**Bridge inspection drone: product brief**

**Who and why**
- A university structures group inspects the undersides and piers of bridges. Scaffolding and lifting platforms are slow and close the road.
- It needs a battery-powered multirotor drone that films concrete from 0.6 to 0.9 m away, at walking pace or slower.
- Students will build and repair it in a teaching workshop with plain machines.

**Volume and cost**
- 10 aircraft a year.
- Middle price: cost matters, but picture quality and safe flying come first.

**Size and mass**
- With rotors turning, no more than 850 mm wide or long, to pass between girders.
- No more than 600 mm high in flight, including anything that hangs below.
- Take-off mass no more than 3.2 kg.

**Cameras**
- Carries 0.5 kg of camera equipment, mounts included, of which 0.1 kg is on the steadied mount.
- One camera looks ahead and straight down. Its picture stays level while the aircraft leans up to 25 degrees.
- A second view runs from level to straight up at the deck, with no part of the aircraft above it in the picture.
- Both pictures are sent live.

**Flight**
- Hovers for 10 minutes on one battery and lands with a fifth of the charge left.
- Full thrust at least 1.75 times the weight, for gusts round piers.
- Holds position by satellite in the open. It is flown by hand under decks.
- Survives a level landing at 3 g.

**Environment**
- Damp air and drips from the deck. It is not flown in rain.

**Must work with**
- The group's ground station: 2.4 GHz control, 915 MHz telemetry and 5.8 GHz video.

**Service**
- A damaged rotor unit can be exchanged on site with hand keys and no soldering, without loosening the other rotors.

## Design

**What the numbers ask for**

I budget 2.5 kg. With two cameras and two video transmitters, it comes nearer 2.8 kg. That stays an estimate until the first aircraft is weighed, so I check loads at 2.8 kg. The weight is then 27.5 N, and 1.75 times that is 48 N of thrust. A level 3 g landing puts 2.8 × 9.81 × 3 / 2 = 41 N on each side of the undercarriage.

**Four rotors or six**

Six rotors could limp home on five, which is tempting over a river. But inside 850 mm, with 94 mm between tips, six propellers can be only about 230 mm across. Four 330 mm (13 inch) propellers have over a third more disc area, so six would need some 17% more hover power. I take four, on a 600 mm motor diagonal. Neighbouring axes are then 424 mm apart, and the rotors sweep 2 × (212 + 165) = 754 mm each way. The price is that one failed motor brings the aircraft down. So it may fly only over ground or water kept clear of people, to a width still to be worked out, even if that closes a path below; the group has yet to be asked.

Each rotor gives 14 N at 7,500 rpm, 56 N in all. In hover at 2.5 kg a rotor needs about 0.12 N m at 5,000 rpm. At full speed that grows to 0.12 × 1.5² = 0.27 N m. The motor gives 0.2 N m steadily and 0.3 at peak, so full throttle is for gusts only. It drives directly, with no gearing. I buy the wound stator and the magnet ring. The shop turns the aluminium base and cap and the hardened shaft, which runs in two 4 × 9 × 4 bearings. Clips and shoulders carry the lift, and the press fits only centre. Clockwise propellers sit on left-hand studs, so drag tightens every nut.

**Arms that come off one at a time**

The arms are aluminium tube, 16 × 0.8 mm. Full thrust acts 194 mm beyond the outer clamp: 14 × 194 / 138 mm³ = 20 MPa, and the tip rises about 0.45 mm. Phenolic laminate tube of that size has roughly a tenth of the stiffness and would move several millimetres under the flight controller's corrections. I keep laminate for the flat plates, which are simply drilled and routed, and for the rails and skids.

Two 2 mm hub plates stand 22 mm apart. Each arm lies in two milled clamps between them, at 62 and 102 mm from the centre. The lower seats are screwed to the lower plate. The upper halves have screws of their own into the seats, so the upper plate lifts off with all arms still clamped. A spring pin in the inner seat locates and clocks each arm, and a second clocks the motor mount. The three phase leads run inside the tube to a plug on the speed controller, so arm and motor come away as one unit.

**Two cameras, because one cannot see both ways**

A camera under the nose, looking up, has the nearer propeller circle only about 50 mm to the side of its lens and 130 mm above. It enters the picture of any lens that sees more than 21 degrees off its axis. So a second camera goes above the rotors, tilted through 90 degrees by a small servo. Its mass centre hangs about 8 mm below the axis: 0.074 × 9.81 × 8 = 6 N mm, against the servo's 70 rated.

The nose camera needs steadying. A fixed mount would lean with the aircraft. A third axis would only repeat what the aircraft does by yawing, so I use two: roll, 80 degrees each way, and tilt, 115 down and 65 up. Small brushless motors drive both directly. The tilt motor balances the camera about the roll axis, and three sets of slots trim 2.5 mm each way. Untrimmed, 0.15 kg at 2.5 mm asks for 3.7 N mm, against 30 rated. Eight rubber balls between two plates keep rotor vibration out, and two slack ties catch the gimbal if a ball lets go.

**Balance and undercarriage**

Two 10 mm rails under the hub carry the gimbal in front and the battery behind. Tray and nose plate can be shifted along them for trim. By my estimate the centre of mass still lies 18 mm ahead of the rotors' middle, so each front rotor hovers at about 7.5 N of its 14.

Short feet under the motors would be simple, but each would be over 200 mm long and would put landing loads into the arms. I use four bowed legs on two skids, bolted to brackets under the hub, with the gimbal hanging ahead of them. At ten aircraft a year a mould makes no sense, so legs, brackets, clips and covers are sintered in PA12. That also lets me put ribs and webs where the load is. The rear legs take the larger share of a landing. I count two thirds, 27 N each, and thicken them from 8 to 11 mm toward the root. The rear bracket is 25 mm deep between the rails. Through a screw hole it sees 27 × 149 / 479 mm³ = 8.4 MPa.

**Current, leads and drips**

Ten minutes at 2.8 kg needs about 340 × (2.8/2.5)^1.5 = 403 W, or 67 Wh. With a fifth in reserve that is 84 Wh, so I take a four-cell 6 Ah pack of 89 Wh. Full throttle draws about 70 A. A 90 A plug serves as the main switch, and an 80 A fuse is the weakest link. One board in the hub feeds four 30 A speed controllers and carries three regulators, with the servo on a 5 V rail of its own. The board's plugs are keyed, and of the leads only the battery's two are soldered to it.

The flight controller sits on foam in a box whose lid is one hood down over the base, so drips run off outside the joint. Satellite receiver and compass stand on a 200 mm mast, over 220 mm above the battery leads. One video antenna hangs from an arm, the other from its own lead under the belly.

**Putting it together**

Motors are built and balanced first, then mounted on their arms. Seats, board and speed controllers go on the lower plate, then the arms, then the upper plate. Legs, rails and skids are joined while the bracket slits are open, and the bracket screws then draw them shut. Gimbal, box, mast and upper camera follow. Battery and propellers go on last.

**Check against the brief**

- Width and length: met, 754 of 850 mm.
- Height: met, 459 mm above the ground plus 74 mm of hanging antenna, 533 of 600 mm.
- Mass: about 2.8 of 3.2 kg by estimate, to be weighed.
- Payload: 0.5 kg in all and 0.1 kg on the steadied mount are the design loads; to be tested.
- Level picture: 80 degrees of roll covers a sideways lean. Looking straight down, a nose-up lean asks for 90 + 25 = 115 degrees of tilt, and a tilt that ended at 90 would not take it out. So it runs from 115 degrees down to 65 up: range met. Its leads are still to be tried at both ends, and steadiness to be tested.
- Upward view: met, from level to straight up, above the rotors. The satellite receiver on its mast stands about 53 degrees off the lens's axis and would enter a wider lens's picture. So the upper camera's field is at most 100 degrees corner to corner, under 2 × 53 = 106, and it shows less deck at a time.
- Live pictures and ground station: each camera has its own 5.8 GHz transmitter, and control and telemetry use the given bands; range to be tested.
- Filming from 0.6 to 0.9 m: not shown; near focus has to be specified, and blur at walking pace tested.
- Hover: 12.5 minutes at 340 W, but only about 10.6 at 2.8 kg; to be tested.
- Thrust: in level flight the front rotors limit it to 14 / 7.5 = 1.87 times the weight, against 1.75; to be tested on a low pack, and the battery moved aft if it misses.
- Satellite hold, and flight by hand under decks: provided for, to be tested.
- 3 g landing: the drop's stresses below, times 8.4 / 29, give 16 MPa at the bracket's hole and 10 in the legs: met. For a level 100 mm drop I estimate 34 MPa in the rear legs and 29 in the rear bracket, with a peak of 56 at a screw hole's rim, against about 45 that the nylon bears: the bracket must be thickened beyond 8 mm, then tested.
- Drips: the box is hooded, but the motors are open for cooling; to be tested. Against damp air the hub's board still needs a coating.
- Rotor exchange: no soldering, and the other arms stay clamped, though sixteen screws hold the upper plate. At the rear, hook-and-loop straps hold transmitter, lamp and video lead to the arms. They open by hand, where cable ties would have to be cut and renewed. But the signal leads must first be unplugged in the box, whose lid has four cross-head screws: missed until these take a hand key. The straps are still to be tried at full throttle.
- Workshop build: sintered parts must be ordered; whether plain machines hold the bearings' 6 to 8 µm fits is to be tried.
- Cost: not costed; still to be priced.

One weak spot can hurt someone: the legs are not sized for touching down with a sideways drift of 1 m/s. A broken leg can tip the aircraft over with its blades turning, so the landing place must be part of the ground kept clear, and everyone, the pilot too, must stay off it until the blades stand still. The legs must still be strengthened for that drift.

Other weak spots stay open. The legs are glued to the skids and threaded on the rails, so changing one is bench work. The upper camera's yoke overhangs the front propeller circles by about 20 mm, some 30 mm above the blades, so its leads must stay tied; a channel to hold them is yet to be drawn. The belly antenna lies down on its lead at every landing, and the lead's life in bending is to be tested.

The design still lacks the width of the ground to be kept clear. It has to be worked out from flying height, wind and the time the pilot takes to stop the motors. That and the changes and trials named above are due before release.

design.py (build123d, millimetres) builds the pieces and their assembly, and ends with product, the parts list, where each made piece names the folder of its shop programs. Its other words: bodies: what moves as one, the first standing still; joins: how the copies of a body hold; joints: a tree, each at 0 in the pose drawn; cables: drawn only; order: each copy with the way it comes from, and how far; show: about six seconds of the product at work; yearly: how many are made in a year; spec: the ratings, loads, sizes and flows of such a product; drives: what moves each axis; tools: tool points with their payload; balances: it walks, flies, swims or balances. Part 1 of 4:

FILE: design.py
"""Bridge inspection quadcopter in hover. The nose is +y, starboard is +x; heights count from under the skids."""
import math

from build123d import *


M3_CLEAR, M25_CLEAR, M2_CLEAR = 3.4, 2.9, 2.4
PILOT_29, PILOT_22 = 2.3, 1.7  # for thread-forming screws
LEAD_IN = 0.3
WASHER_D, WASHER_T = 7, 0.5  # ISO 7089 M3
BROACH_HOLE_D, BROACH_D, BROACH_H = 4.2, 5.6, 1.5  # KF2-M3 broaching nut
GROMMET_LIP, GROMMET_LIP_T, WELL_BORE, ARM_GROMMET_BORE, ARM_GROMMET_L, EDGING_T = 2.5, 1.5, 28, 11, 4, 1
PIN_D, PIN_WALL, PIN_GRIP, PIN_CLEAR = 2.5, 0.5, 0.04, 2.6  # ISO 8752 spring pins, as they sit in their holes
PLATE_T = 2
TAPE_SIDE, TAPE_T = 20, 1
PAD_L, PAD_W, PAD_T, PAD_R = 56, 38, 3, 4
SIGNAL_PLUG, MOTOR_PLUG, AUX_PLUG, LOGIC_PLUG = (5, 3, 7), (13, 5, 13), (4.8, 3.6, 6), (8.8, 3.4, 6)  # width, height, length; the last three MR30 and JST PH
XT30_BODY, AUX_BODY, LOGIC_BODY = (10.2, 5.2, 10), (5.9, 4.8, 7.6), (9.9, 4.5, 6)  # the board's sockets: XT30PW-F, S2B-PH-K, B4B-PH-K
XT30, XT30_NOSE, XT30_PITCH = (10.2, 5.2, 13), (9.2, 4.2, 6), 5
PLUG_KEY, SOCKET_DEPTH, PLUG_GRIP = 1, 3, 0.04

# Arms and hub
MOTOR_R = 300
ARM_Z, ARM_D, ARM_WALL = 225, 16, 0.8
ARM_FROM, ARM_TO = 50, 270
ARM_ANGLES = (45, 135, 225, 315)  # front right, front left, rear left, rear right
CLAMP_GAP = 0.5
CLAMP_RADII, CLAMP_W, CLAMP_T, CLAMP_PITCH, PLATE_PITCH = (62, 102), 32, 8, 24, 12
CLAMP_BEVEL, CLAMP_EAR, CLAMP_CBORE_D, ROOT_PIN_L = 7, 4, 6, 6
HUB_GAP = 22
HUB_FLOOR, HUB_ROOF = ARM_Z - HUB_GAP / 2, ARM_Z + HUB_GAP / 2
HUB_UNDER, HUB_TOP = HUB_FLOOR - PLATE_T, HUB_ROOF + PLATE_T
HUB_HALF = [(30, -76), (64, -91), (91, -64), (76, -30), (76, 30), (91, 64), (64, 91), (40, 84), (30, 112)]
HUB_CORNER_R = 5
HUB_WELL_D, HUB_LIGHT_D, HUB_LIGHT_R, HUB_VENT_D = 34, 26, 82, 14
BAY_SLOT_R, BAY_SLOT = 41, (38, 17)  # a finger reaches the plugs through the bay slots
WIRE_WINDOW_Y, FRONT_WINDOW_Y, WIRE_WINDOW = -15.5, 64, (38, 17, 4)
BOARD_SIDE, BOARD_T, BOARD_PITCH, BOARD_LIFT = 60, 1.6, 45, 4
BOARD_Z = HUB_FLOOR + BOARD_LIFT
BOARD_TOP = BOARD_Z + BOARD_T
BOARD_R, BATTERY_PAD_X, BATTERY_HOLE_D = 5, 4.5, 3.5
ESC_SOCKET_X, AUX_SOCKET_X, XT30_PIN_R, XT30_PIN_D = -10, 2.5, BOARD_SIDE / 2 - 8, 1.9  # along each edge of the board
LOGIC_SOCKET = (9, -12)  # under the wire window
ESC, ESC_R, MOTOR_SOCKET = (42, 24, 9), 64, (12, 5)
SPACER_D = 6

# Motor mount: x runs out along the arm from the motor's axis, z from the arm's axis
MOUNT_D, MOUNT_TOP, MOUNT_T, MOUNT_HOLE_D = 44, -2, 3, 10
MOUNT_VENT_D, MOUNT_VENT_R = 8, 14
SADDLE_L, SADDLE_W, SADDLE_R, SADDLE_FILLET = 24, 30, 10, 3.2
SADDLE_END = ARM_TO - MOTOR_R
SADDLE_MID = SADDLE_END - SADDLE_L / 2
SADDLE_EAR, CAP_EAR = 5.75, 2.5
SADDLE_SCREWS = [(x, y) for x in (-9, 9) for y in (-12, 12)]
SPOTFACE_D, SIDE_HOLE_X, SIDE_HOLE_Z = 5, 4.5, -3
ARM_ROOT_HOLE, ARM_TIP_HOLE = CLAMP_RADII[0] - ARM_FROM, MOTOR_R + SADDLE_MID - SIDE_HOLE_X - ARM_FROM
RAMP_X, WAIST_L, WAIST_DEPTH = -22, 14, 0.8  # the plate thickens toward the saddle; saddle and cap are waisted between end ribs
PHASE_D, PHASE_PITCH, CHANNEL_W, BUSH_T, BUSH_SQUEEZE = 2.9, 3, 10, 3, 0.4  # the motor's leads, their channel and the bush that grips them

# Rotor motor, 40 x 8 stator, 12 slots and 14 poles: z from under its base
MOTOR_SCREWS = [(-9.5, 0), (9.5, 0), (0, -12.5), (0, 12.5)]  # 19 x 25 motor pattern
BASE_D, BASE_T, BASE_HUB_D, BASE_TUBE_D, BASE_H, BASE_BORE = 42, 4, 15, 13, 18.5, 7.5
BASE_VENT_D, BASE_VENT_R, BASE_NOTCH_D, BASE_NOTCHES = 9, 13.5, 5, 8
LEAD_SLOT_X, LEAD_SLOT_W = -15.5, 16  # the leads leave through the base, far under the bell
BEARING_BORE, BEARING_D, BEARING_W = 4, 9, 4  # 684 ZZ
STATOR_Z, STATOR_H, STATOR_D, STATOR_HUB_D, SLOTS, TOOTH_W, SHOE_T = 10, 8, 40, 19, 12, 3, 1.5
COIL_FROM, COIL_TO, COIL_LOW, COIL_HIGH = 10.5, 18.3, 5.5, 20.5
BELL_D, BELL_BORE, BELL_LOW, BELL_SEAM, BELL_TOP = 46, 43, 9, 21.5, 24
POLES, MAGNET_T, MAGNET_W = 14, 1.2, 6
BELL_HUB_D, BELL_HUB_Z, BELL_RIM_BORE = 19.5, 19.5, 41
BELL_VENTS, BELL_VENT_D, BELL_VENT_R = 6, 8, 15.3
GLUE_GAP, SPIGOT_PLAY, SHAFT_PRESS, JOURNAL_PLAY, BEARING_PRESS = 0.06, 0.02, 0.015, 0.008, 0.006  # the fits only centre: clips and shoulders carry the lift
INNER_RING_D, SPRING_BORE, SPRING_T, SPRING_H = 5.6, 4.3, 0.12, BELL_HUB_Z - BASE_H  # a crest-to-crest wave washer, 1.8 high when free, takes up the stack and preloads the bearings
SPRING_W, SPRING_TURNS, CREST_LAP = 0.5, 5, 0.01  # its strip's width, its turns, and how far their crests merge
SHAFT_LOW, SHAFT_TOP, SHIM_T, CLIP_T, CLIP_GROOVE_D = -2.2, 28, 0.3, 0.6, 3.2
GROOVE_W = CLIP_T + 0.05
GROOVE_TOPS = (-SHIM_T, BELL_TOP + GROOVE_W)
PRESS_FROM = BELL_HUB_Z
ADAPTER_D, ADAPTER_H, ADAPTER_BEVEL, ADAPTER_SCREW_R, ADAPTER_GRIP = 22, 10, 2, 7, 4
ADAPTER_PILOT_D, ADAPTER_PILOT_H, ADAPTER_CBORE, CLIP_ROOM_D, CLIP_ROOM_H = 4.05, 5, 5.3, 8, 1
STUD_D, STUD_L, STUD_THREAD = 6, 18, 12  # M6, for a propeller with a 6 mm bore and a hub 7 to 10 high
PROP_HUB_D, PROP_HUB_H, PROP_PITCH, ROOT_TWIST = 15, 10, 112, 24  # 13 x 4.4 inch
BLADE = [(5, 10, 6), (25, 18, 4.2), (45, 27, 3.3), (65, 31, 2.8), (85, 29, 2.4), (105, 25, 2.1), (125, 21, 1.8), (145, 16, 1.5), (165, 7, 1)]  # radius, chord, thickness
AEROFOIL = [[(0.5, 0), (0.5, 1.2), (-0.1, 0.8), (-0.5, 0)], [(0.5, 0), (0.5, -0.5), (-0.1, -0.1), (-0.5, 0)]]  # back and face, in chords and thicknesses
PROP_Z = BELL_TOP + ADAPTER_H
SPINNER_D, SPINNER_H, SPINNER_OGIVE_R, SPINNER_TIP_R = 13, 18, 20, 2.5
SPINNER_BORE_H, SPINNER_THREAD, TOMMY_D, TOMMY_Z = 14.5, 13, 2, 13

# Rails and landing gear
RAIL_D, RAIL_WALL, RAIL_X, RAIL_Z, RAIL_FROM, RAIL_L = 10, 1, 30, 202, -130, 350
PRINT_PLAY = 0.3
RAIL_BORE, RAIL_CLAMP_BORE = RAIL_D + PRINT_PLAY, RAIL_D + 0.2  # as printed; drilled, in the slit clamps
SKID_L, SKID_Z, FOOT_T, CLAW_MOUTH = 345, 9, 12, 8
LEG_T, LEG_W, LEG_EDGE_R = 8, 9, 1.5
REAR_ROOT_T, ROOT_TAPER, WEB_T = 11, (106, 130), 2  # the rear pair takes two thirds of a landing, and thickens toward its root
REAR_CHORD, FRONT_CHORD = (4, 10), (4, 7)  # width, thickness
REAR_LEG_Y, FRONT_LEG_Y = -40, 109
REAR_BOW, FRONT_BOW = (42, 58, 135), (22, 28, 165)  # centre x, centre z, radius: the front pair stands wider, clear of the gimbal
REAR_KNEE, FRONT_KNEE = (49, 15), (53, 8)  # angle on the bow, and how far outside it
STRUT_ANGLE, STRUT_LEAN, STRUT_W, MERGE_ANGLE, ROOT_LAP = 67, 4, 8, 28, 4
ANKLE = [(-8, 4), (8, 4), (5, 17), (-4, 17)]
LEG_ROOT = [(30, 193), (30, 205), (55, 205), (58, 207.5), (62, 207.5), (64, 188), (46, 188)]
CHORD_START = (60, 205.7)
LEG_SCREWS = [(44, 200), (55, 200)]
BRACKET_T, BRACKET_HALF, BRACKET_LOW, BRACKET_WING, BRACKET_SHOULDER, BRACKET_PAD = 8, 60, 187, (192, 205), 55, 38  # deepest between the rails, where it takes the legs' whole moment
BRACKET_SCREW_X, BRACKET_WINDOW, SLIT, SLIT_END = 19, (26, 10, 3), 1, 39
GRIP_T, GRIP_HOLE_D = 5, 4.8
REAR_BRACKET_Y, FRONT_BRACKET_Y = REAR_LEG_Y + (REAR_ROOT_T + BRACKET_T) / 2, FRONT_LEG_Y - (LEG_T + BRACKET_T) / 2
RAIL_CLIP_R, RAIL_CLIP_T, RAIL_CLIP_SCREW, RAIL_CLIP_REACH, RAIL_CLIP_EAR = 7.5, 10, 11, 15.5, 3.5
RAIL_CLIP_SLIT, RAIL_CLIP_SLIT_Z, NUT_POCKET, NUT_POCKET_Z = 2, -3, 5.8, 1
SLUNG_TOP = RAIL_Z - RAIL_CLIP_R
SLUNG_UNDER = SLUNG_TOP - PLATE_T

# Battery
BATTERY, BATTERY_Y, SLEEVE_T, SLEEVE_BARE = (136, 46, 46), -78, 1, 18
TRAY, TRAY_T, TRAY_R, TRAY_CLIP_Y, TRAY_SLOT, TRAY_SLOT_PITCH = (124, 48), 3, 5, 17, (34, 16), 22
BATTERY_PAD, KEY_HOLE_D, COUNTERSINK_D = (122, 44), 4, 6.72  # the pad reaches under both straps, over flush ISO 10642 M3 heads
TRAY_UNDER = SLUNG_TOP - TRAY_T
BATTERY_Z = TRAY_UNDER - PAD_T - SLEEVE_T - BATTERY[2] / 2
SLEEVE_MOUTH, SLEEVE_MOUTH_Z = (36, 12), -9  # the leads leave its closed end here
BATTERY_UNDER = BATTERY_Z - BATTERY[2] / 2 - SLEEVE_T
STRAP_T, WIDE_STRAP, NARROW_STRAP = 1.2, (11, 20), (-53, 10)  # place and width
MONITOR, MONITOR_AT = (42, 20, 10), (-24, -90)
BUZZER_D, BUZZER_H, BUZZER_Y = 17, 14, -90
XT90, XT90_PITCH, XT90_AT, XT90_LEAN, BOOT_L = (26, 10.5, 22), 11, (-29, -112, 178), 45, 14
BULLET_D, BULLET_L, BULLET_AT, BULLET_LEAN = 8, 24, (-68, -112, 160), 15
FUSE, FUSE_AT, FUSE_TAPE_Y = (8, 41, 12), (-BATTERY_PAD_X, -75), -65
THERMISTOR, THERMISTOR_AT = (8, 4, 2), (-65, 155)
BALANCE_PLUG, BALANCE_AT = (14, 5, 9), (-66, -112, 185)

# Avionics box, mast, radios
BOX_W, BOX_L, BOX_Y, BOX_LIFT, BOX_H, BOX_R, BOX_EDGE_R = 70, 112, 20, 15, 63, 6, 1.5
BOX_Z = HUB_TOP + BOX_LIFT
SKIRT_H, LID_STEP, LID_TAPER, LID_WALL = 20, 1.9, 2.5, 1.2
BOX_FLOOR, BOX_RIM_H, BOX_FEET, BOX_POSTS, BOX_POST_D, BOX_PILOT_L = 1.6, 8, (50, 60), (50, 92), 6.5, 10
VELCRO, VELCRO_X = (40, 1.5, 18), 9
PILOT, PILOT_Y = (40, 60, 15), 28  # flight controller
PILOT_Z = BOX_Z + BOX_FLOOR + PAD_T
SOCKET_PITCH, SOCKET_ROWS, SUPPLY_PORT = 6, (4.5, 10.5), (4, 0)
MAST_AT, MAST_D, MAST_L = (52, 15), 5, 200
MAST_BORE = MAST_D + 0.1
MAST_FOOT_D, MAST_FOOT_T, MAST_FOOT_H, MAST_SOCKET_D, MAST_SOCKET_H, MAST_SCREW_X, MAST_SET_Z = 24, 4, 22, 11, 18, 8.5, 15
SEAT_D, SEAT_T, SEAT_SOCKET_D, SEAT_H, SEAT_BORE_H = 26, 2, 9, 12, 9
MAST_Z = HUB_TOP + MAST_FOOT_H - MAST_SOCKET_H
SEAT_Z = MAST_Z + MAST_L - SEAT_BORE_H
GPS_D, GPS_RIM, GPS_H, GPS_Z, GPS_TURN = 58, 7, 13, SEAT_Z + SEAT_H + TAPE_T, -33
RADIO, RADIO_Y = (26, 40, 10), -72
WHIP_D, WHIP_OUT, WHIP_L, WHIP_LEAN = 9, 39, 91, 11
RECEIVER, RECEIVER_AT = (26, 38, 11), (62, 10)
ARM_SENDER, ARM_SENDER_R, SENDER_PORT, SENDER_KNOB = (60, 42, 22), 165, (-4, -6), (-15, -5)
LAMP, LAMP_R = (48, 22, 7), 144
SMA_D, SMA_OUT, SMA_DROP, SMA_THREAD, SMA_PITCH, SMA_SOCKET = 9, 20, 17, 6.35, 25.4 / 36, 8  # SMA, 1/4-36
STEM_D, STEM_L, LOBE_R, LOBE_WIRE, LOBE_HUB = 8.5, 60, 17, 1.4, (7, 16)
DROP_AT, DROP_PLUG_L, DROP_SLEEVE_L, DROP_STEM_L = (-122, -25, 46), 20, 57, 84
HOVER = DROP_PLUG_L + DROP_STEM_L + LOBE_HUB[1] - DROP_AT[2]  # skids above the floor, as the belly antenna lifts off
TIE_W, TIE_T, ARM_STRAP_W, ARM_STRAP_OFFSET = 3, 1, 10, 16
MAST_TIE, MAST_TIE_Z = (MAST_D + 3.4, MAST_D, 2.49), (294, 322)
COAX_TIE, COAX_TIE_ANGLE, COAX_TIE_OUT = (REAR_ROOT_T + 3.1, 15.1, 0.5), 72, 3
VIDEO_D, LEAD_STRAP_R, MARKER_TIE_R = 2.6, 125, 114
LEAD_STRAP, MARKER_TIE = (ARM_D + 4.4, ARM_D, 7.99), (ARM_D, ARM_D, 7.99)
POST_TIE, POST_TIE_Z, BOSS_TIE, BOSS_TIE_X = (SPACER_D + 2.7, SPACER_D, 2.99), (256, 270), (10.4, 15, 4.49), 43  # they keep the upper camera's leads out of the propellers

NOSE_Y, NOSE_CLIP_Y = 194, 19
NOSE_TIP_Y, NOSE_ANGLE = 284, 30  # plates and cover taper at this angle to the foremost ball
NOSE_PLATE, FLOAT_PLATE, TUB = (48, 165, 9), (42, 199, 8), (51, 121, 10.5)  # half width, rear edge, radius of the tip
NOSE_WINDOW, NOSE_WINDOW_Y, FLOAT_SLOT = (44, 40, 6), 194, (48, 9)
BALLS = [(0, NOSE_TIP_Y), (-8, 270), (8, 270), (-16, 256), (0, 256), (16, 256), (-28, 234), (28, 234)]  # centred over all that hangs on them
BALL_D, BALL_GAP, BALL_NECK, BALL_LIP_D, BALL_LIP_T = 14, 17, 7, 11, 1.5
TETHERS, TETHER_W, TETHER_SLACK = ((1, 3), (2, 5)), 2.5, 4  # slack ties through these pairs of balls catch the gimbal if a lip lets go
FLOAT_TOP = SLUNG_UNDER - BALL_GAP
FLOAT_UNDER = FLOAT_TOP - PLATE_T
TUB_LOW, TUB_TOP, TUB_WALL, TUB_R, TUB_EDGE_R = 150.5, 188, 1, 8, 4
CHIN_Y, CHIN_ANGLE, CHIN_R = 272, 25, 40
TUB_POSTS, TUB_POST_D, BOSS_L = [(-36, 206), (36, 206), (-23, 243), (23, 243)], 6.5, 9
TUB_VENT, TUB_VENT_PITCH, TUB_VENT_Y, TUB_INLET, COAX_HOLE_D = (16, 5), (88, 24), 156, (22, 6), 5
TUB_TAPE_Z = TUB_LOW + TUB_WALL
TUB_SHELF_Z = TUB_TAPE_Z + TAPE_T
GIMBAL_BOARD, GIMBAL_BOARD_AT, BELLY_SENDER, BELLY_SENDER_AT = (50, 34, 9), (-19, 140), (30, 40, 13), (23, 144)  # in the cover's tail, they offset the camera
HANGER_W, HANGER_WALL, HANGER_Y, HANGER_HEAD, HANGER_SCREWS = 30, 2.5, 233, 32, (18, 20)
ROLL_Z, ROLL_Y, TILT_Y, TILT_X, ROLL_POSE = 90, 234, 326, -40, -75  # tilt motor and camera balance each other about the roll axis
HANGER_PAD, HANGER_CHEEK, HANGER_R, SHAFT_EYE_D = 4, 2, 6, 8
HANGER_LOW = ROLL_Z - 14
HANGER_REAR, HANGER_FRONT = HANGER_Y - HANGER_HEAD / 2, HANGER_Y + HANGER_HEAD / 2
HANGER_SIDE = [(HANGER_REAR, FLOAT_UNDER), (HANGER_FRONT, FLOAT_UNDER), (HANGER_FRONT, 150), (257, 150), (257, 142), (243, 134), (ROLL_Y, 126), (ROLL_Y, HANGER_LOW), (226, HANGER_LOW), (226, 136), (HANGER_REAR, 146)]
HANGER_HOLLOW = [(HANGER_REAR, FLOAT_UNDER - HANGER_WALL), (HANGER_FRONT - HANGER_WALL, FLOAT_UNDER - HANGER_WALL), (HANGER_FRONT - HANGER_WALL, 140), (ROLL_Y - HANGER_PAD, 127), (ROLL_Y - HANGER_PAD, HANGER_LOW), (HANGER_REAR, HANGER_LOW)]
PANCAKE_D, PANCAKE_BASE, PANCAKE_H = 28, 6, 24
PANCAKE_VENTS, PANCAKE_VENT_D, PANCAKE_VENT_R, COLLAR_D, COLLAR_L = 8, 3.5, 11.5, 6.5, 7
PANCAKE_FOOT = [(-8, 0), (8, 0), (0, -9.5), (0, 9.5)]  # 16 x 19 motor pattern
PANCAKE_FACE = [(-6, 0), (6, 0), (0, -6), (0, 6)]
ROLL_ARM_T, ROLL_ARM_W, ROLL_ARM_BEND, ROLL_ARM_SLOT = 2.5, 26, 3, (22, 9)
BALANCE_TRAVEL = 5  # the arm slides across, the cradle up and down and the camera fore and aft, until it stays where it is put
ROLL_ARM_Y = TILT_Y - ROLL_Y - PANCAKE_H  # the tilt axis from the roll motor's face
CRADLE_X = TILT_X + PANCAKE_H
CRADLE_W, RISER_T, SHELF_R, SHELF_EYE, LEDGE = 24, 4, 4, (22, 17), (9, 2)
CRADLE_T, SHELF_X, CRADLE_RISER_Y, SHELF_Y = 2.5, 17, -15, (-20, 40)
CAMERA, CAMERA_OFF, CAMERA_STRAP = (22, 76, 38), (-2.5, 0), (1, 21)  # the tilt link's centre of mass lies on its axis
CAMERA_SCREW_Y, CAMERA_THREAD = 19, 6
SENSOR, SENSOR_Y = (7, 13, 16), 33
LOOM_PLUG, LOOM_PLUG_AT = (9, 8, 32), (7.5, ROLL_Y - HANGER_PAD - 4, 111)
LOOM_TIE, LOOM_TIE_X = (ROLL_ARM_T + 2, ROLL_ARM_W, 0.1), -30

# Upper camera
POSTS, POST_L, POST_THREAD = [(x, y) for x in (-15, 15) for y in (86, 104)], 50, 8
DECK_Z = HUB_TOP + POST_L
DECK_HALF = [(22, 79), (22, 120), (55, 130), (55, 170)]
DECK_SLOT = (60, 20)
YOKE_Y, YOKE_Z, YOKE_HALF, YOKE_W, YOKE_T, YOKE_FEET = 150, 298, 76, 20, 4, (84, 12)
YOKE_KNEE, YOKE_SHOULDER = (70, 324), (49, 333)
LOOK_Y, LOOK_Z = 155.5, 340
SERVO_BACK, SERVO, SERVO_TAB_X, SERVO_TAB_T, SERVO_SCREW_Y = -77, (30, 23, 12), -56, 2, 14
HORN_X, HORN_D, HORN_T, HORN_SCREW_R = -37, 20, 2.5, 7
TOP_CAMERA, TOP_CAMERA_DROP, CHEEK_T = (59, 21, 41), 8, 3
PIVOT_D, PIVOT_L, PIVOT_BOSS_D, PIVOT_BOSS_END, PIVOT_END_PLAY = 3, 16, 9, 51.5, 1
PIVOT_BORE = PIVOT_D + PRINT_PLAY
BRACE_AT, BRACE, BRACE_ANGLE = (62.5, 320), (28, 1.8, 3), 48
SEAT_PAD, SEAT_PAD_DROP, YOKE_FOOT_D, YOKE_PILOT_L = (36, 15, 5), 2.5, 7, 9.5
TOP_FLOOR_T, HORN_CBORE_D, HORN_CBORE_H = 2, 4.2, 3
SERVO_SEAT_X = SERVO_TAB_X + SERVO_TAB_T
CHEEK_X = TOP_CAMERA[0] / 2 + 0.5
TOP_FLOOR = -TOP_CAMERA_DROP - TOP_CAMERA[2] / 2

FLOOR = (Align.CENTER, Align.CENTER, Align.MIN)
ROOF = (Align.CENTER, Align.CENTER, Align.MAX)


def polar(r, angle, centre=(0, 0)):
    return (centre[0] + r * math.cos(math.radians(angle)), centre[1] + r * math.sin(math.radians(angle)))


def grid(size, centre=(0, 0)):
    return [(centre[0] + i * size[0] / 2, centre[1] + j * size[1] / 2) for i in (-1, 1) for j in (-1, 1)]


def both_sides(half):
    return half + [(-x, y) for x, y in reversed(half)]


def foot_x(bow):
    return bow[0] + math.sqrt(bow[2] ** 2 - (bow[1] - SKID_Z) ** 2)


TOE = math.degrees(math.atan2(foot_x(FRONT_BOW) - foot_x(REAR_BOW), FRONT_LEG_Y - REAR_LEG_Y))
PLATE_SCREWS = [polar(s * PLATE_PITCH / 2, a + 90, polar(r, a)) for a in ARM_ANGLES for r in CLAMP_RADII for s in (-1, 1)]
BRACKET_SCREWS = [(s * BRACKET_SCREW_X, y) for y in (REAR_BRACKET_Y, FRONT_BRACKET_Y) for s in (-1, 1)]
BOARD_SCREWS = grid((BOARD_PITCH, BOARD_PITCH))
MAST_SCREWS = [(MAST_AT[0] + s * MAST_SCREW_X, MAST_AT[1]) for s in (-1, 1)]
CLIP_SPAN = 2 * (RAIL_X + RAIL_CLIP_SCREW)
TRAY_SCREWS, NOSE_SCREWS = grid((CLIP_SPAN, 2 * TRAY_CLIP_Y)), grid((CLIP_SPAN, 2 * NOSE_CLIP_Y), (0, NOSE_Y))
ADAPTER_SCREWS = [polar(ADAPTER_SCREW_R, a) for a in (30, 150, 270)]

# Sockets, each on its own unit, with z out of the mouth
PILOT_SOCKETS = {(column, row): Pos((column - 2.5) * SOCKET_PITCH, -PILOT[1] / 2, z) * Rot(90, 0, 0) for column in range(6) for row, z in enumerate(SOCKET_ROWS)}
GIMBAL_SOCKETS = [Pos(s * SOCKET_PITCH, -GIMBAL_BOARD[1] / 2, GIMBAL_BOARD[2] / 2) * Rot(90, 0, 0) for s in (-1, 1)]
ESC_SOCKET = Pos(MOTOR_SOCKET[0], ESC[1] / 2, MOTOR_SOCKET[1]) * Rot(-90, 0, 0)
VIDEO_SOCKET = Pos(-ARM_SENDER[0] / 2, 0, -SIGNAL_PLUG[1]) * Rot(0, 0, -90) * Rot(90, 0, 0)

# Half sections (r, z) of the turned pieces
BASE_OUTSIDE = [(BASE_D / 2 - LEAD_IN, 0), (BASE_D / 2, LEAD_IN), (BASE_D / 2, BASE_T), (BASE_HUB_D / 2, BASE_T), (BASE_HUB_D / 2, STATOR_Z), (BASE_TUBE_D / 2, STATOR_Z), (BASE_TUBE_D / 2, BASE_H - LEAD_IN), (BASE_TUBE_D / 2 - LEAD_IN, BASE_H)]
SEAT_R = (BEARING_D - BEARING_PRESS) / 2
BASE_SEAT = [(SEAT_R + LEAD_IN, 0), (SEAT_R, LEAD_IN), (SEAT_R, BEARING_W), (BASE_BORE / 2, BEARING_W)]
SPIGOT_R = (BELL_BORE - SPIGOT_PLAY) / 2
BELL_OUTSIDE = [(SPIGOT_R - LEAD_IN, BELL_HUB_Z), (SPIGOT_R, BELL_HUB_Z + LEAD_IN), (SPIGOT_R, BELL_SEAM), (BELL_D / 2, BELL_SEAM), (BELL_D / 2, BELL_TOP - 1), (BELL_D / 2 - 1, BELL_TOP)]
ADAPTER_OUTSIDE = [(ADAPTER_D / 2, 0), (ADAPTER_D / 2, ADAPTER_H - ADAPTER_BEVEL), (ADAPTER_D / 2 - ADAPTER_BEVEL, ADAPTER_H), (STUD_D / 2, ADAPTER_H), (STUD_D / 2, ADAPTER_H + STUD_L - 0.7), (STUD_D / 2 - 0.7, ADAPTER_H + STUD_L)]
MAST_FOOT_OUTSIDE = [(MAST_FOOT_D / 2, 0), (MAST_FOOT_D / 2, MAST_FOOT_T), (MAST_SOCKET_D / 2, MAST_FOOT_T), (MAST_SOCKET_D / 2, MAST_FOOT_H - 0.5), (MAST_SOCKET_D / 2 - 0.5, MAST_FOOT_H)]
SEAT_OUTSIDE = [(SEAT_SOCKET_D / 2 - 0.5, 0), (SEAT_SOCKET_D / 2, 0.5), (SEAT_SOCKET_D / 2, SEAT_H - SEAT_T), (SEAT_D / 2, SEAT_H - SEAT_T), (SEAT_D / 2, SEAT_H)]


def half_section(points):
    with BuildSketch(Plane.XZ) as section:
        with BuildLine():
            Polyline(*points, close=True)
        make_face()
    return section.sketch


# ---------------------------------------------------------------- plates


def hub_outline():
    with BuildSketch() as outline:
        Polygon(*both_sides(HUB_HALF), align=None)
        fillet(outline.vertices(), HUB_CORNER_R)
        with PolarLocations(HUB_LIGHT_R, 4, ARM_ANGLES[0]):
            Circle(HUB_LIGHT_D / 2, mode=Mode.SUBTRACT)
        with Locations(*PLATE_SCREWS):
            Circle(M3_CLEAR / 2, mode=Mode.SUBTRACT)
    return outline.sketch


def make_lower_plate():
    with BuildPart() as plate:
        extrude(hub_outline(), PLATE_T)
        with BuildSketch():
            Circle(HUB_WELL_D / 2)
            with PolarLocations(BAY_SLOT_R, 4):
                SlotOverall(*BAY_SLOT, rotation=90)
            with Locations(*BOARD_SCREWS):
                Circle(M3_CLEAR / 2)
            with Locations(*BRACKET_SCREWS):
                Circle(BROACH_HOLE_D / 2)
        extrude(amount=PLATE_T, mode=Mode.SUBTRACT)
    return plate.part


def make_upper_plate():
    with BuildPart() as plate:
        extrude(hub_outline(), PLATE_T)
        with BuildSketch():
            with Locations((0, WIRE_WINDOW_Y), (0, FRONT_WINDOW_Y)):
                RectangleRounded(*WIRE_WINDOW)
            with Locations((-ESC_R, WIRE_WINDOW_Y), (ESC_R, WIRE_WINDOW_Y)):
                Circle(HUB_VENT_D / 2)
            with Locations(*grid(BOX_FEET, (0, BOX_Y)), *MAST_SCREWS, *POSTS):
                Circle(M3_CLEAR / 2)
        extrude(amount=PLATE_T, mode=Mode.SUBTRACT)
    return plate.part


def make_battery_tray():
    """Lies with the pack's side up."""
    with BuildPart() as tray:
        with BuildSketch():
            RectangleRounded(*TRAY, TRAY_R)
            with GridLocations(TRAY_SLOT_PITCH, 0, 3, 1):
                SlotOverall(*TRAY_SLOT, rotation=90, mode=Mode.SUBTRACT)
            with GridLocations(CLIP_SPAN + TRAY_SLOT[1], 0, 2, 1):
                Circle(TRAY_SLOT[1] / 2, mode=Mode.SUBTRACT)
        extrude(amount=TRAY_T)
        with Locations(*[(x, y, TRAY_T) for x, y in TRAY_SCREWS]):
            CounterSinkHole(M3_CLEAR / 2, COUNTERSINK_D / 2, counter_sink_angle=90)
    return tray.part


def make_battery_pad():
    with BuildPart() as pad:
        with BuildSketch():
            RectangleRounded(*BATTERY_PAD, PAD_R)
            with Locations(*TRAY_SCREWS):  # a key reaches the clips' screws
                Circle(KEY_HOLE_D / 2, mode=Mode.SUBTRACT)
        extrude(amount=PAD_T)
    return pad.part


def wedge(half_width, rear, tip_r, inset=0):
    """In its place, in plan: parallel sides that taper to a round tip."""
    half_width, rear, tip_r = half_width - inset, rear + inset, tip_r - inset
    tip = polar(tip_r, NOSE_ANGLE, (0, NOSE_TIP_Y))
    shoulder = tip[1] - (half_width - tip[0]) / math.tan(math.radians(NOSE_ANGLE))
    with BuildSketch() as outline:
        with BuildLine():
            Polyline((-tip[0], tip[1]), (-half_width, shoulder), (-half_width, rear), (half_width, rear), (half_width, shoulder), tip)
            RadiusArc(tip, (-tip[0], tip[1]), -tip_r)
        make_face()
        fillet(outline.vertices().filter_by(lambda v: v.Y < NOSE_TIP_Y), TUB_R - inset)
    return outline.sketch


def make_nose_plate():
    with BuildPart() as plate:
        with BuildSketch():
            add(wedge(*NOSE_PLATE))
            with Locations(*BALLS):
                Circle(BALL_NECK / 2, mode=Mode.SUBTRACT)
            with Locations(*NOSE_SCREWS):
                Circle(BROACH_HOLE_D / 2, mode=Mode.SUBTRACT)
            with Locations((0, NOSE_WINDOW_Y)):
                RectangleRounded(*NOSE_WINDOW, mode=Mode.SUBTRACT)
        extrude(amount=PLATE_T)
    return plate.part


def make_floating_plate():
    with BuildPart() as plate:
        with BuildSketch():
            add(wedge(*FLOAT_PLATE))
            with Locations(*BALLS):
                Circle(BALL_NECK / 2, mode=Mode.SUBTRACT)
            with Locations((0, (FLOAT_PLATE[1] + HANGER_REAR) / 2)):
                SlotOverall(*FLOAT_SLOT, mode=Mode.SUBTRACT)
            with Locations(*grid(HANGER_SCREWS, (0, HANGER_Y)), *TUB_POSTS):
                Circle(M3_CLEAR / 2, mode=Mode.SUBTRACT)
        extrude(amount=PLATE_T)
    return plate.part


def make_camera_deck():
    with BuildPart() as deck:
        with BuildSketch() as outline:
            Polygon(*both_sides(DECK_HALF), align=None)
            fillet(outline.vertices(), HUB_CORNER_R)
            with Locations((0, YOKE_Y)):
                SlotOverall(*DECK_SLOT, mode=Mode.SUBTRACT)
            with Locations(*POSTS, *grid(YOKE_FEET, (0, YOKE_Y))):
                Circle(M3_CLEAR / 2, mode=Mode.SUBTRACT)
        extrude(amount=PLATE_T)
    return deck.part


def make_distribution_board():
    with BuildPart() as board:
        with BuildSketch():
            RectangleRounded(BOARD_SIDE, BOARD_SIDE, BOARD_R)
            with Locations(*BOARD_SCREWS):
                Circle(BROACH_HOLE_D / 2, mode=Mode.SUBTRACT)
            with GridLocations(2 * BATTERY_PAD_X, 0, 2, 1):
                Circle(BATTERY_HOLE_D / 2, mode=Mode.SUBTRACT)
            with PolarLocations(0, 4):
                with Locations(*[(ESC_SOCKET_X + s * XT30_PITCH / 2, -XT30_PIN_R) for s in (-1, 1)]):
                    Circle(XT30_PIN_D / 2, mode=Mode.SUBTRACT)
        extrude(amount=BOARD_T)
    return board.part


def make_tape_pad():
    with BuildPart() as pad:
        with BuildSketch():
            RectangleRounded(TAPE_SIDE, TAPE_SIDE, PAD_R)
        extrude(amount=TAPE_T)
    return pad.part


def make_foam_pad():
    with BuildPart() as pad:
        with BuildSketch():
            RectangleRounded(PAD_L, PAD_W, PAD_R)
        extrude(amount=PAD_T)
    return pad.part


# ---------------------------------------------------------------- tubes and spacers


def tube(d, wall, length):
    with BuildPart() as stock:
        with BuildSketch():
            Circle(d / 2)
            Circle(d / 2 - wall, mode=Mode.SUBTRACT)
        extrude(amount=length)
    return stock.part


def make_arm():
    """z runs out along it, x points down on the aircraft. Its two holes locate and clock it in the hub, and the motor mount on it."""
    with BuildPart() as arm:
        add(tube(ARM_D, ARM_WALL, ARM_TO - ARM_FROM))
        with Locations(Pos(ARM_D / 2, 0, ARM_ROOT_HOLE) * Rot(0, 90, 0)):
            Hole(PIN_CLEAR / 2, ARM_D / 2)
        with Locations(Pos(-SIDE_HOLE_Z, 0, ARM_TIP_HOLE) * Rot(90, 0, 0)):
            Hole(PIN_D / 2)
    return arm.part


def make_lead_bush():
    """Plugs an arm's outer end and grips the three phase leads."""
    with BuildPart() as bush:
        with BuildSketch():
            Circle((ARM_D + BUSH_SQUEEZE) / 2 - ARM_WALL)
            SlotCenterToCenter(2 * PHASE_PITCH, PHASE_D - BUSH_SQUEEZE, rotation=90, mode=Mode.SUBTRACT)
        extrude(amount=BUSH_T)
    return bush.part


def make_rail():
    return tube(RAIL_D, RAIL_WALL, RAIL_L)


def make_skid():
    return tube(RAIL_D, RAIL_WALL, SKID_L)


def make_mast():
    with BuildPart() as mast:
        Cylinder(MAST_D / 2, MAST_L, align=FLOOR)
    return mast.part


def make_box_spacer():
    with BuildPart() as spacer:
        Cylinder(SPACER_D / 2, BOX_LIFT, align=FLOOR)
        chamfer(spacer.edges().filter_by(GeomType.CIRCLE), LEAD_IN)
        Hole(1.5)  # M3 through
    return spacer.part


def make_camera_post():
    with BuildPart() as post:
        Cylinder(SPACER_D / 2, POST_L, align=FLOOR)
        chamfer(post.edges().filter_by(GeomType.CIRCLE), LEAD_IN)
        with Locations((0, 0, 0), (0, 0, POST_L - POST_THREAD)):
            Cylinder(1.5, POST_THREAD, align=FLOOR, mode=Mode.SUBTRACT)  # M3
        with Locations((0, 0, POST_THREAD), (0, 0, POST_L - POST_THREAD - 2)):
            Cylinder(1.25, 2, align=FLOOR, mode=Mode.SUBTRACT)
    return post.part


def make_mast_foot():
    with BuildPart() as foot:
        revolve(half_section([(0, 0), *MAST_FOOT_OUTSIDE, (0, MAST_FOOT_H)]), Axis.Z)
        with Locations((0, 0, MAST_FOOT_H)):
            CounterSinkHole(MAST_BORE / 2, MAST_BORE / 2 + LEAD_IN, MAST_SOCKET_H, 90)
        with GridLocations(2 * MAST_SCREW_X, 0, 2, 1):
            Hole(1.5)  # M3
        with Locations(Pos(0, 0, MAST_SET_Z) * Rot(0, 90, 0)):
            Cylinder(1.5, MAST_SOCKET_D, align=FLOOR, mode=Mode.SUBTRACT)  # M3 set screw
    return foot.part


def make_mast_seat():
    with BuildPart() as seat:
        revolve(half_section([(0, 0), *SEAT_OUTSIDE, (0, SEAT_H)]), Axis.Z)
        with Locations(Rot(180, 0, 0)):
            CounterSinkHole(MAST_BORE / 2, MAST_BORE / 2 + LEAD_IN, SEAT_BORE_H, 90)
    return seat.part


# ---------------------------------------------------------------- clamps and mounts


def clamp_profile():
    with BuildSketch() as profile:
        with Locations((0, CLAMP_GAP / 2)):
            Rectangle(CLAMP_W, (HUB_GAP - CLAMP_GAP) / 2, align=(Align.CENTER, Align.MIN))
        chamfer(profile.vertices().group_by(Axis.Y)[-1], CLAMP_BEVEL)
        Circle(ARM_D / 2, mode=Mode.SUBTRACT)
        chamfer(profile.vertices().group_by(Axis.Y)[0], 0.5)
    return profile.sketch


def clamp_holes(pitch, y=0):
    return [Pos(s * pitch / 2, y, CLAMP_T / 2) * Rot(-90, 0, 0) for s in (-1, 1)]


def make_clamp_seat():
    """Lies flat: y runs from the arm's axis to the hub plate, z along the arm. It is screwed down before the arm goes in."""
    with BuildPart() as seat:
        extrude(clamp_profile(), CLAMP_T, (0, 0, 1))
        with Locations(*clamp_holes(CLAMP_PITCH), *clamp_holes(PLATE_PITCH)):
            Hole(1.5)  # M3
        with Locations(Pos(0, 0, CLAMP_T / 2) * Rot(90, 0, 0)):
            Hole(PIN_D / 2)
    return seat.part


def make_clamp_half():
    """Lies as the seat does. The upper plate has screws of its own, so the arms stay clamped when it is off."""
    with BuildPart() as half:
        extrude(clamp_profile(), CLAMP_T, (0, 0, 1))
        with Locations(*clamp_holes(CLAMP_PITCH, HUB_GAP / 2)):
            CounterBoreHole(M3_CLEAR / 2, CLAMP_CBORE_D / 2, HUB_GAP / 2 - CLAMP_EAR)
        with Locations(*clamp_holes(PLATE_PITCH)):
            Hole(1.5)  # M3
    return half.part


def saddle_profile(ear):
    """Half of the tube clamp at an arm's tip, open toward -y."""
    with BuildSketch() as profile:
        Circle(SADDLE_R)
        Rectangle(SADDLE_W, 2 * ear + CLAMP_GAP)
        fillet(profile.vertices().filter_by(lambda v: 1 < abs(v.X) < SADDLE_R and v.Y > 1), SADDLE_FILLET)
        Circle(ARM_D / 2, mode=Mode.SUBTRACT)
        with Locations((0, CLAMP_GAP / 2)):
            Rectangle(2 * SADDLE_W, SADDLE_W, align=(Align.CENTER, Align.MAX), mode=Mode.SUBTRACT)
        chamfer(profile.vertices().filter_by(lambda v: abs(v.X) < SADDLE_R and v.Y < 1), LEAD_IN)
    return profile.sketch


def mount_outline():
    """Motor plate and saddle in plan."""
    with BuildSketch() as outline:
        neck, back = (SADDLE_END, SADDLE_W / 2), SADDLE_END - SADDLE_L
        angle = math.degrees(math.atan2(neck[1], neck[0]) - math.acos(MOUNT_D / 2 / math.hypot(*neck)))
        with BuildLine():
            Polyline(polar(MOUNT_D / 2, angle), neck, (back, neck[1]), (back, -neck[1]), (neck[0], -neck[1]), polar(MOUNT_D / 2, -angle))
            ThreePointArc(polar(MOUNT_D / 2, -angle), (MOUNT_D / 2, 0), polar(MOUNT_D / 2, angle))
        make_face()
    return outline.sketch


def make_motor_mount():
    under = MOUNT_TOP - MOUNT_T
    with BuildPart() as mount:
        with BuildSketch(Plane.XZ):
            Polygon((SADDLE_END, -CLAMP_GAP / 2), (SADDLE_END, -CLAMP_GAP / 2 - SADDLE_EAR), (RAMP_X, under), (MOUNT_D, under), (MOUNT_D, MOUNT_TOP), (RAMP_X, MOUNT_TOP), align=None)
        extrude(amount=MOUNT_D, both=True)
        extrude(mount_outline(), SADDLE_R, (0, 0, -1), mode=Mode.INTERSECT)
        with Locations((0, 0, MOUNT_TOP)):
            Box(-2 * SADDLE_END, CHANNEL_W, -MOUNT_TOP, align=FLOOR, mode=Mode.SUBTRACT)
        extrude(Plane((SADDLE_END, 0, 0), (0, 1, 0), (-1, 0, 0)) * saddle_profile(SADDLE_EAR), SADDLE_L, (-1, 0, 0))
        with Locations((SADDLE_MID, 0, -SADDLE_R)):
            Box(WAIST_L, SADDLE_W, WAIST_DEPTH, align=FLOOR, mode=Mode.SUBTRACT)
        Hole(MOUNT_HOLE_D / 2)
        with PolarLocations(MOUNT_VENT_R, 4, 45):
            Hole(MOUNT_VENT_D / 2)
        with Locations(*MOTOR_SCREWS):
            Hole(M3_CLEAR / 2)
        with Locations(*[(SADDLE_MID + x, y) for x, y in SADDLE_SCREWS]):
            Hole(1.25)  # M2.5
        with Locations(*[Pos(SADDLE_MID + s * SIDE_HOLE_X, 0, SIDE_HOLE_Z) * Rot(90, 0, 0) for s in (-1, 1)]):
            Hole(PIN_D / 2)
    return mount.part


def make_mount_cap():
    """Stands on end: y is up on the aircraft, z along the arm."""
    with BuildPart() as cap:
        extrude(saddle_profile(CAP_EAR), SADDLE_L, (0, 0, 1))
        with Locations((0, SADDLE_R, SADDLE_L / 2)):
            Box(SADDLE_W, 2 * WAIST_DEPTH, WAIST_L, mode=Mode.SUBTRACT)
        with Locations(*[Pos(y, CLAMP_GAP / 2 + CAP_EAR, SADDLE_L / 2 + x) * Rot(-90, 0, 0) for x, y in SADDLE_SCREWS]):
            Cylinder(SPOTFACE_D / 2, SADDLE_R, align=FLOOR, mode=Mode.SUBTRACT)
            Hole(M25_CLEAR / 2)
    return cap.part


# ---------------------------------------------------------------- rotor motor


def lead_slot():
    with BuildSketch() as slot:
        with Locations((LEAD_SLOT_X, 0)):
            RectangleRounded(LEAD_SLOT_W, LEAD_SLOT_W, BASE_NOTCH_D / 2, align=(Align.MAX, Align.CENTER))
    return slot.sketch


def make_motor_base():
    with BuildPart() as base:
        revolve(half_section([*BASE_OUTSIDE, *[(r, BASE_H - z) for r, z in BASE_SEAT], *reversed(BASE_SEAT)]), Axis.Z)
        with PolarLocations(BASE_VENT_R, 4, 45):
            Hole(BASE_VENT_D / 2)
        with PolarLocations(BASE_D / 2, BASE_NOTCHES, 180 / BASE_NOTCHES):
            Hole(BASE_NOTCH_D / 2)
        extrude(lead_slot(), BASE_T, (0, 0, 1), mode=Mode.SUBTRACT)
        with Locations(*MOTOR_SCREWS):
            Hole(1.5)  # M3
    return base.part


def make_bell_cap():
    """The finished bell is balanced to grade G6.3, with epoxy putty in this cap's recess."""
    bore = BEARING_BORE / 2
    inside = [(bore + LEAD_IN, BELL_TOP), (bore, BELL_TOP - LEAD_IN), (bore, BELL_HUB_Z), (BELL_HUB_D / 2, BELL_HUB_Z), (BELL_HUB_D / 2, BELL_SEAM), (BELL_RIM_BORE / 2, BELL_SEAM), (BELL_RIM_BORE / 2, BELL_HUB_Z)]
    with BuildPart() as cap:
        revolve(half_section(BELL_OUTSIDE + inside), Axis.Z)
        with PolarLocations(BELL_VENT_R, BELL_VENTS):
            Hole(BELL_VENT_D / 2)
        with Locations(*ADAPTER_SCREWS):
            Hole(1.25)  # M2.5
    return cap.part


def make_motor_shaft():
    with BuildPart() as shaft:
        with Locations((0, 0, SHAFT_LOW)):
            Cylinder((BEARING_BORE - JOURNAL_PLAY) / 2, SHAFT_TOP - SHAFT_LOW, align=FLOOR)
        with Locations((0, 0, PRESS_FROM)):
            Cylinder((BEARING_BORE + SHAFT_PRESS) / 2, SHAFT_TOP - PRESS_FROM, align=FLOOR)
        ends = shaft.edges().filter_by(GeomType.CIRCLE).sort_by(Axis.Z)
        chamfer([ends[0], ends[-1]], LEAD_IN)
        with BuildSketch(*[Plane.XY.offset(z) for z in GROOVE_TOPS]):  # grooves for DIN 6799 E-clips
            Circle(BEARING_BORE)
            Circle(CLIP_GROOVE_D / 2, mode=Mode.SUBTRACT)
        extrude(amount=-GROOVE_W, mode=Mode.SUBTRACT)
    return shaft.part


def make_prop_adapter():
    with BuildPart() as adapter:
        revolve(half_section([(0, 0), *ADAPTER_OUTSIDE, (0, ADAPTER_H + STUD_L)]), Axis.Z)
        with Locations(Rot(180, 0, 0)):
            CounterBoreHole(ADAPTER_PILOT_D / 2, CLIP_ROOM_D / 2, CLIP_ROOM_H, ADAPTER_PILOT_H)
        with Locations(*[(x, y, ADAPTER_H) for x, y in ADAPTER_SCREWS]):
            CounterBoreHole(M25_CLEAR / 2, ADAPTER_CBORE / 2, ADAPTER_H - ADAPTER_GRIP)
    return adapter.part


def make_left_hand_adapter():
    """For the clockwise rotors: the same shape, with a left-hand thread that the propeller's drag tightens."""
    return make_prop_adapter()


def spinner_outline():
    """The ogive and the round tip, each as start, end and radius."""
    r, tip_z = SPINNER_D / 2 - SPINNER_OGIVE_R, SPINNER_H - SPINNER_TIP_R
    centre = (r, tip_z - math.sqrt((SPINNER_OGIVE_R - SPINNER_TIP_R) ** 2 - r**2))
    blend = polar(SPINNER_OGIVE_R, math.degrees(math.atan2(tip_z - centre[1], -centre[0])), centre)
    return [((SPINNER_D / 2, centre[1]), blend, SPINNER_OGIVE_R), (blend, (0, SPINNER_H), SPINNER_TIP_R)]


def make_spinner():
    arcs = spinner_outline()
    with BuildPart() as spinner:
        with BuildSketch(Plane.XZ):
            with BuildLine():
                Polyline((0, SPINNER_H), (0, 0), (SPINNER_D / 2, 0), arcs[0][0])
                for start, end, radius in arcs:
                    RadiusArc(start, end, -radius)
            make_face()
        revolve(axis=Axis.Z)
        Cylinder(STUD_D / 2, SPINNER_THREAD, align=FLOOR, mode=Mode.SUBTRACT)  # M6 left-hand
        Cylinder(STUD_D / 2 - 0.5, SPINNER_BORE_H, align=FLOOR, mode=Mode.SUBTRACT)
        with Locations(Pos(0, 0, TOMMY_Z) * Rot(90, 0, 0)):
            Hole(TOMMY_D / 2)
    return spinner.part


def stator_lamination():
    with BuildSketch() as sheet:
        Circle(STATOR_D / 2)
        Circle(STATOR_D / 2 - SHOE_T, mode=Mode.SUBTRACT)
        with PolarLocations(STATOR_D / 2, SLOTS, 180 / SLOTS):
            Rectangle(6, 2, mode=Mode.SUBTRACT)
        Circle(STATOR_HUB_D / 2)
        with PolarLocations(0, SLOTS):
            Rectangle(STATOR_D / 2 - 0.5, TOOTH_W, align=(Align.MIN, Align.CENTER))
        Circle((BASE_TUBE_D + GLUE_GAP) / 2, mode=Mode.SUBTRACT)
    return sheet.sketch


def make_stator_core():
    with BuildPart() as core:
        extrude(Plane.XY.offset(STATOR_Z) * stator_lamination(), STATOR_H, (0, 0, 1))
    return core.part


def make_stator_winding():
    with BuildPart() as coil:
        for r, width in ((COIL_FROM, 5), (COIL_TO - 0.4, 8.4)):
            with BuildSketch(Plane.YZ.offset(r)):
                with Locations((0, (COIL_LOW + COIL_HIGH) / 2)):
                    RectangleRounded(width, COIL_HIGH - COIL_LOW, 0.45 * width)
        loft()
    with BuildPart() as winding:
        with PolarLocations(0, SLOTS):
            add(coil.part)
        with BuildSketch(Plane.XY.offset(COIL_LOW + 1)):  # the links from coil to coil
            Circle(COIL_FROM + 1)
            Circle(COIL_FROM - 1, mode=Mode.SUBTRACT)
        extrude(amount=2)
        add(make_stator_core(), mode=Mode.SUBTRACT)
    return winding.part


def make_magnet_ring():
    with BuildPart() as ring:
        with BuildSketch(Plane.XY.offset(STATOR_Z - 0.5)):
            Circle(BELL_BORE / 2 + 0.2)
            Circle(BELL_BORE / 2 - MAGNET_T, mode=Mode.SUBTRACT)
            with PolarLocations(BELL_BORE / 2, POLES):
                Rectangle(6, math.pi * BELL_BORE / POLES - MAGNET_W, mode=Mode.SUBTRACT)
        extrude(amount=STATOR_H + 1)
        with BuildSketch(Plane.XY.offset(BELL_LOW)):
            Circle(BELL_D / 2)
            Circle(BELL_BORE / 2, mode=Mode.SUBTRACT)
        extrude(amount=BELL_SEAM - BELL_LOW)
    return ring.part

def propeller(hand):
    """hand is 1 for a propeller that turns anticlockwise, seen from above."""
    with BuildPart() as blade:
        for r, chord, thick in BLADE:
            twist = min(math.degrees(math.atan(PROP_PITCH / (2 * math.pi * r))), ROOT_TWIST) * hand
            with BuildSketch(Plane.YZ.offset(r)):
                with BuildLine():
                    for side in AEROFOIL:
                        Bezier(*[polar(v * thick, 90 + twist, polar(hand * u * chord, twist, (0, PROP_HUB_H / 2))) for u, v in side])
                make_face()
        loft()
    with BuildPart() as prop:
        Cylinder(PROP_HUB_D / 2, PROP_HUB_H, align=FLOOR, rotation=(0, 0, 90))
        with PolarLocations(0, 2):
            add(blade.part)
        Hole(STUD_D / 2 + 0.03)
    return prop.part


def make_propeller_ccw():
    return propeller(1)


def make_propeller_cw():
    return propeller(-1)


# ---------------------------------------------------------------- landing gear


def leg(bow, knee_angle, knee_out, chord, root_t):
    """A starboard leg, in its place but for y."""
    centre, radius = bow[:2], bow[2]
    foot = (foot_x(bow), SKID_Z)
    knee, merge = polar(radius + knee_out, knee_angle, centre), polar(radius + (LEG_W - chord[0]) / 2, MERGE_ANGLE, centre)
    strut, under_knee = polar(radius, STRUT_ANGLE, centre), polar(radius, knee_angle, centre)
    strut_x, root_x = strut[0] + STRUT_LEAN, LEG_ROOT[-1][0] + ROOT_LAP
    strut_top = (strut_x, CHORD_START[1] + (knee[1] - CHORD_START[1]) * (strut_x - CHORD_START[0]) / (knee[0] - CHORD_START[0]))
    root = (root_x, centre[1] + math.sqrt(radius**2 - (root_x - centre[0]) ** 2))
    thickened = root_t > LEG_T
    bars = []
    for start, thick in [(foot, LEG_T)] + [(under_knee, root_t)] * thickened:
        with BuildPart() as bar:
            with BuildSketch(Plane.XZ):
                with BuildLine() as spine:
                    RadiusArc(start, root, -radius)
                SlotArc(spine.wire(), LEG_W)
            extrude(amount=thick / 2, both=True)
            fillet(bar.edges().filter_by(GeomType.CIRCLE), LEG_EDGE_R)
        bars.append(bar.part)
    with BuildPart() as part:
        add(bars)
        with BuildSketch(Plane.XZ):
            for a, b in ((CHORD_START, knee), (knee, merge), (knee, under_knee)):
                with Locations(((a[0] + b[0]) / 2, (a[1] + b[1]) / 2)):
                    SlotCenterToCenter(math.dist(a, b), chord[0], math.degrees(math.atan2(b[1] - a[1], b[0] - a[0])))
            with Locations(((strut[0] + strut_top[0]) / 2, (strut[1] + strut_top[1]) / 2)):
                Rectangle(math.dist(strut, strut_top), STRUT_W, rotation=STRUT_ANGLE)
        extrude(amount=chord[1] / 2, both=True)
        if thickened:
            with BuildSketch(Plane.XZ):
                Polygon(root, strut, strut_top, CHORD_START, align=None)
            extrude(amount=WEB_T / 2, both=True)
            with BuildSketch():
                Polygon((ROOT_TAPER[0], root_t / 2), (ROOT_TAPER[1], LEG_T / 2), (2 * radius, LEG_T / 2), (2 * radius, root_t), (ROOT_TAPER[0], root_t), align=None)
                mirror(about=Plane.XZ)
            extrude(amount=RAIL_Z, dir=(0, 0, 1), mode=Mode.SUBTRACT)
        with BuildSketch(Plane.XZ):
            Polygon(*reversed(LEG_ROOT), align=None)
            with Locations((RAIL_X, RAIL_Z)):
                Circle(SKID_Z)
        extrude(amount=root_t / 2, both=True)
        with Locations(*[Pos(x, 0, z) * Rot(90, 0, 0) for x, z in LEG_SCREWS]):
            Hole(M3_CLEAR / 2)
        with Locations(*[Pos(RAIL_X, 0, RAIL_Z) * Rot(a, 0, 0) * Pos(0, 0, root_t / 2) for a in (90, -90)]):
            CounterSinkHole(RAIL_BORE / 2, RAIL_BORE / 2 + 0.5, root_t / 2, 90)
        eye = Pos(foot[0], 0, foot[1]) * Rot(0, 0, -TOE) * Rot(90, 0, 0)
        with BuildSketch(eye):
            Circle(SKID_Z)
            Polygon(*ANKLE, align=None)
        extrude(amount=FOOT_T / 2, both=True)
        with Locations(*[eye * Rot(a, 0, 0) * Pos(0, 0, FOOT_T / 2) for a in (0, 180)]):
            CounterSinkHole(RAIL_BORE / 2, RAIL_BORE / 2 + 0.5, FOOT_T / 2, 90)
        with Locations(eye):  # the foot is a claw, open inboard
            Box(2 * SKID_Z, CLAW_MOUTH, FOOT_T, align=(Align.MAX, Align.CENTER, Align.CENTER), mode=Mode.SUBTRACT)
    return part.part


def make_front_right_leg():
    return leg(FRONT_BOW, *FRONT_KNEE, FRONT_CHORD, LEG_T)


def make_rear_right_leg():
    return leg(REAR_BOW, *REAR_KNEE, REAR_CHORD, REAR_ROOT_T)


def make_front_left_leg():
    return mirror(leg(FRONT_BOW, *FRONT_KNEE, FRONT_CHORD, LEG_T), Plane.YZ)


def make_rear_left_leg():
    return mirror(leg(REAR_BOW, *REAR_KNEE, REAR_CHORD, REAR_ROOT_T), Plane.YZ)


def make_leg_bracket():
    half = [(BRACKET_PAD, BRACKET_LOW), *[(BRACKET_HALF, z) for z in BRACKET_WING], (BRACKET_SHOULDER, BRACKET_WING[1]), (BRACKET_PAD, HUB_UNDER)]
    with BuildPart() as bracket:
        with BuildSketch(Plane.XZ) as profile:
            Polygon(*both_sides(half), align=None)
            fillet(profile.vertices(), 2)
            with Locations((0, RAIL_Z)):
                Rectangle(2 * SLIT_END, SLIT, mode=Mode.SUBTRACT)  # the two upright screws draw this shut on both rails
                RectangleRounded(*BRACKET_WINDOW, mode=Mode.SUBTRACT)
        extrude(amount=BRACKET_T / 2, both=True)
        with Locations(*[Pos(s * RAIL_X, 0, RAIL_Z) * Rot(a, 0, 0) * Pos(0, 0, BRACKET_T / 2) for s in (-1, 1) for a in (90, -90)]):
            CounterSinkHole(RAIL_CLAMP_BORE / 2, RAIL_CLAMP_BORE / 2 + 0.5, BRACKET_T / 2, 90)
        with Locations(*[Pos(s * x, 0, z) * Rot(90, 0, 0) for s in (-1, 1) for x, z in LEG_SCREWS], *[Pos(s * BRACKET_SCREW_X, 0, RAIL_Z) for s in (-1, 1)]):
            Hole(M3_CLEAR / 2)
    return bracket.part


def make_lead_grip():
    """Fills the rear bracket's window, and keeps a pull on the battery plug off the board."""
    with BuildPart() as grip:
        with BuildSketch():
            RectangleRounded(*BRACKET_WINDOW)
            with GridLocations(2 * BATTERY_PAD_X, 0, 2, 1):
                Circle(GRIP_HOLE_D / 2, mode=Mode.SUBTRACT)
        extrude(amount=GRIP_T)
    return grip.part


def make_rail_clip():
    """About the rail's axis; one screw holds the plate below it and shuts the slit."""
    with BuildPart() as clip:
        with BuildSketch(Plane.XZ):
            Circle(RAIL_CLIP_R)
            with Locations((0, -RAIL_CLIP_R)):
                Rectangle(RAIL_CLIP_REACH, RAIL_CLIP_R + RAIL_CLIP_EAR, align=(Align.MIN, Align.MIN))
            with Locations((0, RAIL_CLIP_SLIT_Z)):
                Rectangle(2 * RAIL_CLIP_SCREW, RAIL_CLIP_SLIT, align=(Align.MIN, Align.CENTER), mode=Mode.SUBTRACT)
        extrude(amount=RAIL_CLIP_T / 2, both=True)
        with Locations(*[Rot(a, 0, 0) * Pos(0, 0, RAIL_CLIP_T / 2) for a in (90, -90)]):
            CounterSinkHole(RAIL_CLAMP_BORE / 2, RAIL_CLAMP_BORE / 2 + 0.5, RAIL_CLIP_T / 2, 90)
        with Locations((RAIL_CLIP_SCREW, 0)):
            Hole(M3_CLEAR / 2)
        with BuildSketch(Plane.XY.offset(NUT_POCKET_Z)):  # traps a nut, or takes a cap screw's head
            with Locations((RAIL_CLIP_SCREW, 0)):
                RegularPolygon(NUT_POCKET / 2, 6, major_radius=False, rotation=30)
        extrude(amount=RAIL_CLIP_EAR, mode=Mode.SUBTRACT)
    return clip.part


# ---------------------------------------------------------------- avionics box


def box_outline(inset):
    with BuildSketch() as outline:
        RectangleRounded(BOX_W - 2 * inset, BOX_L - 2 * inset, BOX_R - inset / 2)
    return outline.sketch
